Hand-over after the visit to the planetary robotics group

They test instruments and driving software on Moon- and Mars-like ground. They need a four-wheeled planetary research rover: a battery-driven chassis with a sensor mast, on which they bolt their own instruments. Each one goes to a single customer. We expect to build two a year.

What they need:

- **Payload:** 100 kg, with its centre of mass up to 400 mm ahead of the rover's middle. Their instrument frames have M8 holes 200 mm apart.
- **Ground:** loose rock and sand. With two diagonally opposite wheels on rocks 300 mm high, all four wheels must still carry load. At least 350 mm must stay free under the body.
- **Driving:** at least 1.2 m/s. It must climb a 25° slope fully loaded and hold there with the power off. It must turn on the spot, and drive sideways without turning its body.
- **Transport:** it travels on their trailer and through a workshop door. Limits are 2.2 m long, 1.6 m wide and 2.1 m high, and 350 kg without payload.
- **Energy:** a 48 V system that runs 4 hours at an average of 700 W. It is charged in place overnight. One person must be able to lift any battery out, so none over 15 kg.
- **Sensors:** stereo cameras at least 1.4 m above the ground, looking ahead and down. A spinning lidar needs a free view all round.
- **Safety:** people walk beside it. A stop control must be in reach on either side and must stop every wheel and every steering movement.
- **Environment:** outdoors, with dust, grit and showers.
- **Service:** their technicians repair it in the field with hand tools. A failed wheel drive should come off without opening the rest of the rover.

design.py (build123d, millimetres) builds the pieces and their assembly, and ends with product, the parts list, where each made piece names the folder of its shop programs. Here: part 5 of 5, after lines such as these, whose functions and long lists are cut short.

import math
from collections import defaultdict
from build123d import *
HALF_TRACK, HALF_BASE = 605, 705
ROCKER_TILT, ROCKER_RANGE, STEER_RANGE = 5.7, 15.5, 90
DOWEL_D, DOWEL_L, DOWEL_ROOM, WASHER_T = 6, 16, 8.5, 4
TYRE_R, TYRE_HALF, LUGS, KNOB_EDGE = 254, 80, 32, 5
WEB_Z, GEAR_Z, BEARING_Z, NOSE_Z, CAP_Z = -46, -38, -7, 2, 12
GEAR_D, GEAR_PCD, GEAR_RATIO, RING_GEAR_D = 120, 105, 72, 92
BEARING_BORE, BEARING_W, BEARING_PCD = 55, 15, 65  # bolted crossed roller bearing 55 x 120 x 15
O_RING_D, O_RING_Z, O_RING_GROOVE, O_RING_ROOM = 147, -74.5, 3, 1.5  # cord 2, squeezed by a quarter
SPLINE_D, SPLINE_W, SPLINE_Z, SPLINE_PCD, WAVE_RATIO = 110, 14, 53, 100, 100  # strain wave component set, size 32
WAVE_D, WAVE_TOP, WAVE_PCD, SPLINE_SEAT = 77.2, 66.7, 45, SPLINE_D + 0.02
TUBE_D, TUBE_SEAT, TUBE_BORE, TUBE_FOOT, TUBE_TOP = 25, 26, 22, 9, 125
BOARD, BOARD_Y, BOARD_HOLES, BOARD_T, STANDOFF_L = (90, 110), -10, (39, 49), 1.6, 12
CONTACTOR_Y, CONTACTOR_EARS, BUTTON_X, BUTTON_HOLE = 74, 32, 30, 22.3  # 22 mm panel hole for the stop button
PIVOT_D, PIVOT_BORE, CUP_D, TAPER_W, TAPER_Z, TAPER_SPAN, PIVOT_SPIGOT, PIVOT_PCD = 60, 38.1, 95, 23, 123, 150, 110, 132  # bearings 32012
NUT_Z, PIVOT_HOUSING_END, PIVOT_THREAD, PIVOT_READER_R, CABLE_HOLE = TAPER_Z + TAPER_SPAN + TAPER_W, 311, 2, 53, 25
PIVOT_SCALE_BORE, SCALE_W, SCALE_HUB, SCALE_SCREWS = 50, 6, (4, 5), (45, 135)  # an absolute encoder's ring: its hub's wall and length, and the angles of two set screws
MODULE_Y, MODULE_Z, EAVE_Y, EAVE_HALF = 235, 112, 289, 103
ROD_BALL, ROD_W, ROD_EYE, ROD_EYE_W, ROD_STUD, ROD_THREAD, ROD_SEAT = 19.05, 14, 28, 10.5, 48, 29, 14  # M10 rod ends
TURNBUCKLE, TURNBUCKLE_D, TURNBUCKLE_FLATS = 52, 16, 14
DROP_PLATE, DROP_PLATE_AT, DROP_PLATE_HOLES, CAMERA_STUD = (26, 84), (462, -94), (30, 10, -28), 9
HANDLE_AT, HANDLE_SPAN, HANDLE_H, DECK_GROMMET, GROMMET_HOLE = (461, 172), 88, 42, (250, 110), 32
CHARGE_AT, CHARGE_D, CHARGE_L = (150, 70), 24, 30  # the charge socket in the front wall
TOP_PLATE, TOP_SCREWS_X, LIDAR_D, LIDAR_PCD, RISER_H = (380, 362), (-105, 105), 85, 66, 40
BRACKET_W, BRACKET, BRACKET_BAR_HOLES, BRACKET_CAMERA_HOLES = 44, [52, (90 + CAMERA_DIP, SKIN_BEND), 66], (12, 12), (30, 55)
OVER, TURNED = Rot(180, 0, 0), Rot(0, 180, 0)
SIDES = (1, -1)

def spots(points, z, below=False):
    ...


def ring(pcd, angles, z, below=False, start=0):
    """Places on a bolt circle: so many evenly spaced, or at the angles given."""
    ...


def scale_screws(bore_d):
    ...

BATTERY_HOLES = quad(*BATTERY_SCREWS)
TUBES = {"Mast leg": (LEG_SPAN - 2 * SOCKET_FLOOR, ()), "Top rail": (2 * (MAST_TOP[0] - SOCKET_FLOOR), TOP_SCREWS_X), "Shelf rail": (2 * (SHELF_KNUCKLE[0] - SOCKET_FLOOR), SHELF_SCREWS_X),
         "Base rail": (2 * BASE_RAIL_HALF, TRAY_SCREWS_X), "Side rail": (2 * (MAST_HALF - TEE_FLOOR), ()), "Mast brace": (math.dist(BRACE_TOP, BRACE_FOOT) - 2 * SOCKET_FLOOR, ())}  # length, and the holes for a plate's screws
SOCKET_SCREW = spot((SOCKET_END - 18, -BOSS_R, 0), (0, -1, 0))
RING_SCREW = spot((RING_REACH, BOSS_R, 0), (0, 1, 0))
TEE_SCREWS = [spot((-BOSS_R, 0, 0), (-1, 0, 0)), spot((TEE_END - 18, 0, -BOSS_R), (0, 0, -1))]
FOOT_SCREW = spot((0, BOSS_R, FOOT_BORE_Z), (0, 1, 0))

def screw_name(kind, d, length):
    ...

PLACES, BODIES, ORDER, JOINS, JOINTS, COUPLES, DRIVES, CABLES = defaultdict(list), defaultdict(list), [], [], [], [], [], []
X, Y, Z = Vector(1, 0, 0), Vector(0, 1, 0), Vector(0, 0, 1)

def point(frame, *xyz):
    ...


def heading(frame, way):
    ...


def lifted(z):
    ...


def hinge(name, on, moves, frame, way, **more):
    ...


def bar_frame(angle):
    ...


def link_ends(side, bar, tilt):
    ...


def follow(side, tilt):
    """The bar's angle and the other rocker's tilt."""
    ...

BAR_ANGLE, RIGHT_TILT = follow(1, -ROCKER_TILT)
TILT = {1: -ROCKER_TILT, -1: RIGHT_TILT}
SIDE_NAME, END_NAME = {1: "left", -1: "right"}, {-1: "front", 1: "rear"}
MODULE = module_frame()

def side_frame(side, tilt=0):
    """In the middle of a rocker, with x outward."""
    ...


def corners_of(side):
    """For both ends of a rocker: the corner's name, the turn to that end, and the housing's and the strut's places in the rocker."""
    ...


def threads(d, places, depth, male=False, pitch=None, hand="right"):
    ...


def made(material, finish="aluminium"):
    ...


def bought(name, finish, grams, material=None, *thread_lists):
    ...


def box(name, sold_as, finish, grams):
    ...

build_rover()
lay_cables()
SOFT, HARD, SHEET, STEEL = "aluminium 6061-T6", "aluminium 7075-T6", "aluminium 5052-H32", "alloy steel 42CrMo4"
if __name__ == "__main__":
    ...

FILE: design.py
    MADE = {
        **dict.fromkeys(["Drive housing", "Drive cover", "Seal cap", "Lower steering housing", "Upper steering housing", "Cable tube", "Inner pivot plate", "Outer pivot plate", "Bulkhead", "Link rib", "Stop arm", "Stop block",
                         "Pivot housing", "Side plate", "Payload bar", "Front wall", "Rear wall", "Floor", "Deck", "Waisted plate", "Camera block", "Camera plate", "Camera bar", "Antenna plate", "Tray", "Top plate", *TUBES], made(SOFT)),
        **dict.fromkeys(["Hub plate", "Strut leg", "Strut head", "Bearing retainer", "Bar hub", "Bar arm"], made(HARD)),
        **dict.fromkeys(["Outer skin", "Left inner skin", "Right inner skin", "Arch liner", "End lid", "Rocker lid", "Belly", "Battery tray", "Camera bracket"], made(SHEET)),
        **dict.fromkeys(["Output hub", "Seal collar", "Pivot shaft", "Link spacer"], made(STEEL, "nickel")), **dict.fromkeys(["Drive shaft", "Steering spindle"], made(STEEL, "steel")),
        **dict.fromkeys(["Rotor cup", "Steering shaft", "Flexspline washer"], made("steel C45", "steel")),
        **dict.fromkeys(["Bar axle", "Thrust ring"], made("stainless steel 303", "stainless steel")),
        "Lidar riser": made(SOFT, "black paint"), "Cable cap": made("ASA", "black plastic"), "Cap gasket": made("rubber EPDM", "black rubber"), "Shelf": made("acrylic", "white plastic"), "Stop board": made("FR4", "green"),
    }
    MADE["Pivot shaft"] = {**MADE["Pivot shaft"], "threads": threads(PIVOT_D, [lifted(PIVOT_HOUSING_END)], PIVOT_HOUSING_END - NUT_Z + 2, True, PIVOT_THREAD)}
    WHEEL, PLANETARY, WAVE = "ATV wheel, tyre AT20x6-10 on a 10 x 5 rim, 4 x 144", "two-stage planetary reducer set 120, 72:1, 300 N m peak", "strain wave reducer, cup component set 32, 100 to 1, 137 N m, hollow wave generator"
    CROSSED, TAPER, LIDAR = "bolted crossed roller bearing 55 x 120 x 15", "taper roller bearing 32012, 60 x 95 x 23", "32-beam spinning lidar, 12 W, IP65, powered over Ethernet"
    KINGPIN, TOP_BEARING = "crossed roller bearing 80 x 120 x 16, split outer ring, 42.1 kN, 2084 N m", "sealed ball bearing 6806, 30 x 42 x 7"
    DRIVE_BRAKE, STEER_BRAKE, STOP = "spring-applied brake 4 N m, 24 V 12 W, with release yoke", "spring-applied ring brake 1.5 N m, 24 V 8 W", "emergency stop button for a 22 mm hole, low 40 mm head, two NC contacts"
    CAMERA, ANTENNA, FITTING = "Ethernet machine vision camera with lens, 12 V 4 W, IP65", "rod antenna 2.4 GHz, IP65, bulkhead mount", "aluminium slip-on fitting for 1 1/4 in tube"
    DRIVE_MOTOR, STEER_MOTOR = "frameless motor 127 x 10 with Hall sensors, 48 V, 2.6 N m", "frameless motor 85 x 13 with Hall sensors, 48 V, 1.4 N m"
    BOUGHT = {
        "Tyre": bought(WHEEL, "black rubber", 4600, "rubber"), "Rim": bought(WHEEL, "black paint", 1900, SOFT),
        "Drive stator": bought(DRIVE_MOTOR, "copper", 620), "Drive rotor": bought(DRIVE_MOTOR, "nickel", 130),
        "Drive brake": bought(DRIVE_BRAKE, "blackened steel", 480), "Drive brake disc": bought(DRIVE_BRAKE, "steel", 70),
        "Drive encoder ring": bought("magnetic ring 41 x 30 of an incremental encoder", "dark grey plastic", 18), "Drive encoder head": bought("incremental encoder read head, 5 V", "black plastic", 4),
        "Ring gear": bought(PLANETARY, "steel", 1080), "Planet carrier": bought(PLANETARY, "steel", 920), "Sun gear": bought(PLANETARY, "steel", 12),
        "Wheel bearing outer ring": bought(CROSSED, "steel", 560), "Wheel bearing inner ring": bought(CROSSED, "steel", 400, None, threads(5, ring(BEARING_PCD, 8, BEARING_Z + BEARING_W), BEARING_W)),
        "Hub seal": bought("shaft seal 90 x 110 x 8", "black rubber", 35, "rubber NBR"), "Pivot seal": bought("shaft seal 70 x 95 x 10", "black rubber", 45, "rubber NBR"),
        "Key": bought("parallel key DIN 6885 A 5 x 5 x 25", "steel", 5, "steel C45"),
        "Motor elbow": bought("sealed elbow connector, 60 A, 3 + 2 poles, keyed inner plug, on torsion cable for 360 degrees a metre", "aluminium", 95),
        "Sensor elbow": bought("sealed elbow connector, 12 signal poles, keyed inner plug, on torsion cable for 360 degrees a metre", "aluminium", 70),
        "Kingpin bearing outer ring": bought(KINGPIN, "steel", 402), "Kingpin bearing inner ring": bought(KINGPIN, "steel", 298),
        "Top bearing outer ring": bought(TOP_BEARING, "steel", 17), "Top bearing inner ring": bought(TOP_BEARING, "steel", 9),
        "Wave washer": {**bought("wave spring washer for bearing 6806, 41.6 x 37 x 0.3, 2 free, 60 N at 1", "steel", 1, "spring steel"), "flexible": True},
        "Stator washer": bought("large washer ISO 7093 M4, 12 x 1", "zinc steel", 0.8, "mild steel S235"), "Dowel sleeve": bought("hardened dowel sleeve 8 x 6.4 x 8", "steel", 1.1, "steel C45"),
        "Braking resistor": bought("sealed braking resistor 2.2 ohm 400 W with thermal switch, for a heat sink", "aluminium", 170),
        "Circular spline": bought(WAVE, "steel", 445), "Flexspline": bought(WAVE, "steel", 178),
        "Wave generator": bought(WAVE, "steel", 267, None, threads(4, ring(WAVE_PCD, 6, WAVE_TOP), WAVE_TOP - SPLINE_Z)),
        "Steering stator": bought(STEER_MOTOR, "copper", 335), "Steering rotor": bought(STEER_MOTOR, "nickel", 120),
        "Steering brake": bought(STEER_BRAKE, "blackened steel", 260), "Steering brake disc": bought(STEER_BRAKE, "steel", 50),
        "Steering encoder ring": bought("magnetic ring 38 x 25 of an absolute encoder, on a hub", "dark grey plastic", 40, None, threads(3, scale_screws(TUBE_D), SCALE_HUB[0])), "Steering encoder head": bought("absolute encoder read head, 5 V", "black plastic", 4),
        "Pivot encoder ring": bought("magnetic ring 91 x 50 of an absolute encoder, on a hub", "dark grey plastic", 135, None, threads(3, scale_screws(PIVOT_SCALE_BORE), SCALE_HUB[0])), "Pivot encoder head": bought("absolute encoder read head, 5 V", "black plastic", 4),
        screw_name("Low", 8, 12): bought("low-head cap screw DIN 7984 M8x12", "blackened steel", 9, None, threads(8, [Pos()], 12, True)),
        "Stop pad": bought("polyurethane pad 64 x 14 x 8, 95 Shore A", "black plastic", 9),
        "Pivot bearing inner ring": bought(TAPER, "steel", 400), "Pivot bearing outer ring": bought(TAPER, "steel", 200),
        "Pivot lock nut": bought("self-locking bearing nut M60 x 2", "steel", 170, "steel C45", threads(PIVOT_D, [lifted(11)], 11, False, PIVOT_THREAD)),
        "Battery pack": bought("lithium-ion battery pack 48 V 20 Ah with cell protection, thermistor, 40 A fuse, carrying strap, and an output switch that closes only within 1 V of a live bus", "blue plastic", 9500, None, threads(5, spots(BATTERY_HOLES, 0, below=True), 12)),
        "Servo drive": bought("servo drive 48 V, 30 A, 60 A peak, IP65, CAN, with safe torque off, 56 V braking chopper, brake output and encoder input", "black paint", 330),
        "Fuse block": bought("sealed fuse block with return bar, 80 V blade fuses: two of 40 A, two of 30 A, one more of 30 A on its own feed", "black plastic", 140),
        "Contactor": bought("sealed contactor 150 A, 24 V 4 W coil, with mirror contact and terminal boots", "black plastic", 330, None, threads(4, spots([(s * CONTACTOR_EARS, 0) for s in SIDES], 8), 8)),
        "Stop button": bought(STOP, "black plastic", 45, None, threads(22, [Pos()], 14, True, 1)), "Stop button head": bought(STOP, "red plastic", 15),
        "Stop button nut": bought("ring nut M22 x 1", "black plastic", 3, None, threads(22, [lifted(5)], 5, False, 1)),
        "Bar bush": bought("flanged composite bush 25 x 28 x 16.5, flange 35", "steel", 19),
        "Turnbuckle": bought("turnbuckle sleeve M10, right and left, 16 x 52", "stainless steel", 50, "stainless steel 304", threads(10, [lifted(TURNBUCKLE / 2)], TURNBUCKLE / 2), threads(10, [Pos()], TURNBUCKLE / 2, hand="left")),
        **{f"{hand.capitalize()}-hand rod end{part}": bought(f"rod end M10, male, {hand}-hand, bore 10, 14 kN", "steel", grams, None, *more)
           for hand in ("right", "left") for part, grams, more in (("", 37, [threads(10, [lifted(ROD_THREAD - ROD_STUD)], ROD_THREAD, True, hand=hand)]), (" ball", 17, []))},
        "Left-hand jam nut": bought("thin nut M10, left-hand", "zinc steel", 5, None, threads(10, [lifted(5)], 5, hand="left")),
        "Axle washer": bought("heavy clamp washer DIN 6340 M8, 23 x 4", "stainless steel", 11, "stainless steel 304"),
        "Hazard camera": bought("sealed miniature USB camera on an M8 stud, 5 V 2 W", "black paint", 60, None, threads(8, [Pos()], CAMERA_STUD, True)),
        "Handle": bought("bow handle 88, M5", "black paint", 45, SOFT, threads(5, spots([(0, s * HANDLE_SPAN / 2) for s in SIDES], 0, below=True), 12)),
        "Grommet": bought("rubber grommet for a 32 hole", "black rubber", 8, "rubber EPDM"), "Lead grommet": bought("rubber grommet for a 14 hole", "black rubber", 2, "rubber EPDM"),
        "Cable bush": bought("slit nylon cable bush for a 22 bore", "black plastic", 1, "PA6"), "Pivot cable bush": bought("nylon cable bush for a 38 bore", "black plastic", 2, "PA6"),
        "Cross hole bush": bought("nylon cable bush for a 25 bore, 16 long", "black plastic", 1.5, "PA6"), "Lead eye": bought("nylon cable eye for a 5 mm lead, M4", "black plastic", 2, "PA6", threads(4, [OVER], 6.5)),
        "Head grommet": bought("slit rubber grommet for a 26 hole, leads of 9 and 7", "black rubber", 7, "rubber EPDM"), "Channel plug": bought("slit rubber cable entry 22 x 48, five leads", "black rubber", 11, "rubber EPDM"),
        "Seam seal": bought("rubber T profile 8 x 3, cut to 149", "black rubber", 2, "rubber EPDM"),
        "Charge socket": bought("sealed charge socket with cap, 60 V 30 A, M24 x 1.5", "black plastic", 45, None, threads(CHARGE_D, [Pos()], 20, True, 1.5)),
        "Charge socket nut": bought("lock nut M24 x 1.5", "nickel", 10, "brass C360", threads(CHARGE_D, [lifted(5)], 5, False, 1.5)),
        "Shelf spacer": bought("aluminium round spacer M5 x 10, plain, outside 10", "aluminium", 1.52, "aluminium"), "Shelf washer": bought("large washer ISO 7093 M5, 15 x 1", "stainless steel", 1.2, "stainless steel 304"),
        "Cable clamp": bought("nylon clamp for two cables of 7 to 9, M4", "black plastic", 3, "PA6"), "Cable tie": bought("black outdoor cable tie, 4.8 wide", "black plastic", 1.5, "PA6"),
        "Hose clip": bought("worm-drive hose clip 25 to 40", "stainless steel", 16, "stainless steel 304"), "Tube plug": bought("end plug for 1 1/4 in tube", "black plastic", 5, "HDPE"),
        "Swivel socket": bought(f"{FITTING}, swivel socket", "aluminium", 120, SOFT, threads(8, [SOCKET_SCREW], 8)), "Swivel ring": bought(f"{FITTING}, swivel ring", "aluminium", 85, SOFT, threads(8, [RING_SCREW], 8)),
        "Tee": bought(f"{FITTING}, tee", "aluminium", 100, SOFT, threads(8, TEE_SCREWS, 8)), "Mast foot": bought(f"{FITTING}, foot with swivel", "aluminium", 330, SOFT, threads(8, [FOOT_SCREW], 8)),
        "Saddle": bought(f"{FITTING}, saddle", "aluminium", 12, SOFT),
        "Stereo camera": bought(CAMERA, "#6b2430 paint", 140, None, threads(4, spots([(x, 0) for x in BRACKET_CAMERA_HOLES], 0), 7)), "Stereo camera lens": bought(CAMERA, "black paint", 90),
        "Lidar base": bought(LIDAR, "aluminium", 480, None, threads(5, ring(LIDAR_PCD, 4, 0, below=True, start=45), 14)), "Lidar head": bought(LIDAR, "aluminium", 500), "Lidar window": bought(LIDAR, "black plastic", 20),
        "Rod antenna base": bought(ANTENNA, "aluminium", 90, None, threads(16, [Pos()], 24, True)), "Rod antenna": bought(ANTENNA, "white plastic", 110),
        "Whip antenna": bought("whip antenna 900 MHz on a ground plate, IP65, bulkhead mount", "black paint", 90, None, threads(16, [Pos()], 24, True)),
        "Satellite antenna": bought("satellite navigation antenna, IP65, 5/8-11 mount", "white plastic", 500, None, threads(15.9, [OVER], 18, False, 2.31)),
        "Antenna screw": bought("hexagon screw 5/8-11 x 3/4", "stainless steel", 70, "stainless steel 304", threads(15.9, [Pos()], 20, True, 2.31)),
        **box("Power converter", "DC converter 48 V to 24 V 20 A, diode-fed from both rockers, fused outputs, and a fused charge input with a diode to each rocker", "black paint", 1500), **box("Motion controller", "motion controller 24 V 15 W with four CAN ports, two contactor outputs and a two-channel safety relay with read-back", "aluminium", 700),
        **box("Ethernet switch", "Ethernet switch 24 V 40 W, IP65, with two powered ports", "aluminium", 550), **box("Deck supply", "power box, IP65, with key switch, fused 24 V outlets and a 12 V 10 A converter", "black paint", 700), **box("Computer", "fanless computer 24 V 90 W, IP65, with six USB ports, a 12 V horn output and a loudspeaker output", "light grey paint", 3200),
        **box("Navigation unit", "inertial navigation unit 12 V 15 W, IP65", "red paint", 2400), **box("Camera hub", "camera hub 12 W, IP65, powered over Ethernet", "black paint", 280), **box("Screen", "7 inch USB screen on a stand, 5 V 7 W, IP65", "black plastic", 650),
        **box("Sun sensor", "USB sun sensor 5 V 1 W, IP65", "black paint", 300), **box("Radio", "Ethernet radio 24 V 12 W, IP65", "white paint", 800), **box("Warning horn", "horn 12 V 10 W, IP65", "black plastic", 220), **box("Loudspeaker", "horn loudspeaker 10 W, IP65", "black plastic", 220),
    }
    STANDARD = {"Cover O-ring": f"ORING {O_RING_D}x2", "Cap O-ring": f"ORING {GEAR_D}x2", "Clinch nut": "CLINCH M4", "Dowel": f"ISO2338 {DOWEL_D}x{DOWEL_L}", "Standoff": f"STANDOFF M3x{STANDOFF_L}",
                "Rail nut": "ISO7040 M5", "Knuckle nut": "ISO4032 M8", "Right-hand jam nut": "ISO4035 M10", "Antenna nut": "ISO4035 M16", "Antenna washer": "ISO7089 M16",
                **{f"{name} bearing {ring_name} ring": f"BEARING {size}" for name, size in (("Rotor", 6902), ("Tube", 6805)) for ring_name in ("inner", "outer")},
                **{name: f"{standard} {name.split()[2]}" for kind, standard in (("Cap", "ISO4762"), ("Button", "ISO7380"), ("Set", "ISO4026"), ("Hex", "ISO4017")) for name in PLACES if name.startswith(f"{kind} screw")}}

    BAR_END, LOW_END = follow(1, ROCKER_RANGE)  # the rocker whose rear rises meets its stop first
    hinge("right pivot", "right rocker", "module", side_frame(-1), -X, range=[TILT[-1] - ROCKER_RANGE, TILT[-1] - LOW_END], holds_by="load")
    hinge("left pivot", "module", "left rocker", side_frame(1), X, range=[LOW_END - TILT[1], ROCKER_RANGE - TILT[1]], holds_by="load")
    hinge("differential", "module", "bar", MODULE * bar_frame(0), Z, range=[BAR_END - BAR_ANGLE, -BAR_END - BAR_ANGLE], holds_by="load")
    CORNERS = [corner for side in SIDES for corner, *_ in corners_of(side)]
    TURN_ON_SPOT = math.degrees(math.atan2(HALF_BASE, HALF_TRACK))

    def steered(angle):
        return {f"{corner} steering": angle(1 if "left" in corner else -1, 1 if "rear" in corner else -1) for corner in CORNERS}

    product = {
        "name": "Four-wheeled planetary research rover",
        "yearly": 2,
        "pieces": {**{name: {"folder": name.lower().replace(" ", "_"), **entry} for name, entry in MADE.items()}, **BOUGHT,
                   **{name: {"bought": size, **({"finish": "stainless steel"} if size.startswith("ISO7380") else {})} for name, size in STANDARD.items()}},
        "bodies": {"right rocker": BODIES["right rocker"], **BODIES},
        "joins": JOINS,
        "joints": JOINTS[-3:] + JOINTS[:-3],
        "stops": [{"joint": "left pivot", "at": ROCKER_RANGE - TILT[1], "between": ["Stop arm-1", "Stop pad-3"]},
                  {"joint": "right pivot", "at": TILT[-1] - ROCKER_RANGE, "between": ["Stop arm-2", "Stop pad-5"]}],
        "loops": [{"between": [f"{SIDE_NAME[side]} link", f"{SIDE_NAME[side]} rocker"], "type": "ball", "at": point(MODULE, *link_ends(side, BAR_ANGLE, TILT[side])[1]), "axis": heading(MODULE, X)} for side in SIDES],
        "couples": COUPLES,
        "drives": DRIVES,
        "rolls": {"along": [0, -1, 0], "wheels": [[f"{corner} wheel", f"Tyre-{k}"] for k, corner in enumerate(CORNERS, 1) if corner != "front left"]},
        "tools": [{"on": "Deck-1", "at": point(MODULE, 0, 0, MODULE_Z), "payload_kg": 100}],
        # Supply rails
        # 48 V: two packs in each rocker, 40 A fused each -> contactor (150 A) -> fuse block, 40 A a wheel and 30 A a steering unit -> four servo drives (30 A, 60 A peak), 7 mm two-core cables. The packs' black leads end on the block's return bar.
        # 48 V precharge, 2.5 A at most: across the contactor, through the stop board's relay and 22 ohm (2 mm leads). The motion controller closes the contactor once the drives report a full bus.
        # 48 V, always on: from ahead of the contactor -> fuse block, 30 A -> through the pivot -> power converter.
        # Charging, 54.6 V 20 A: charge socket -> power converter's diodes -> both always-on leads -> packs. With a plug in the socket the controller keeps the contactors open.
        # Braking: above 56 V each wheel's servo drive switches its 2.2 ohm resistor in (1.4 kW peak, 5 mm cable), which the steering housing cools.
        # 24 V, 20 A: power converter -> motion controller, each stop board (back through the pivot), and the deck supply -> computer, switch, radio.
        # 24 V switched, 3.15 A a rocker: stop board, two force-guided relays in series -> precharge relay, contactor coil, and the servo drives' brake outputs.
        # 12 V, 10 A: deck supply -> navigation unit. The switch powers the lidar and the camera hub, the hub the stereo cameras, and the computer the screen, sun sensor, horns and hazard cameras (USB, 3 mm cables).
        # 5 V: each servo drive feeds its encoder and Hall sensors, and the motion controller the pivot encoders (3 mm cables).
        # Stop: the yellow cables lead both contacts of each button to the motion controller's safety relay, and its two outputs to each stop board, so that either button stops all eight drives.
        # One output also holds the drives' safe torque off inputs. The relays' and the contactor's mirror contacts are read back before each reset; no core of that cable stays live after a stop.
        # CAN, blue: motion controller -> both servo drives of a corner -> its pack. The packs' wake line runs with it, and on in the 24 V cables to the deck supply's key switch.
        # Wheel motor (40 A peak) and brake: wheel servo drive, 9 mm cable, motor elbow. Wheel encoder and Hall sensors: the same drive, 7 mm cable, sensor elbow.
        # Steering motor and Hall sensors: steering servo drive, 7 mm cable; its brake and absolute encoder: the same drive, 3 mm cables.
        "cables": CABLES,
        "order": ORDER,
        "show": [{"move": {"roll": 900, "front left wheel": math.degrees(900 / TYRE_R), "left pivot": 2 * ROCKER_TILT}, "seconds": 2.5},
                 {"move": steered(lambda side, end: -side * end * TURN_ON_SPOT), "seconds": 1},
                 {"move": steered(lambda side, end: side * end * STEER_RANGE * 2 / 3), "seconds": 1.5},
                 {"move": steered(lambda side, end: 0), "seconds": 1},
                 {"move": {"roll": 0, "front left wheel": 0, "left pivot": 0}, "seconds": 2}],
        # The dowel sleeves' holes are reamed through skin and housing
        "tolerances": {"together": [[f"{half} steering housing", skin] for half in ("Lower", "Upper") for skin in ("Outer skin", "Left inner skin", "Right inner skin")]},
        # Mass, payload and power are estimates
        "spec": {"grams": 300000, "volts": 48, "watts": 700, "run_hours": 4},
    }
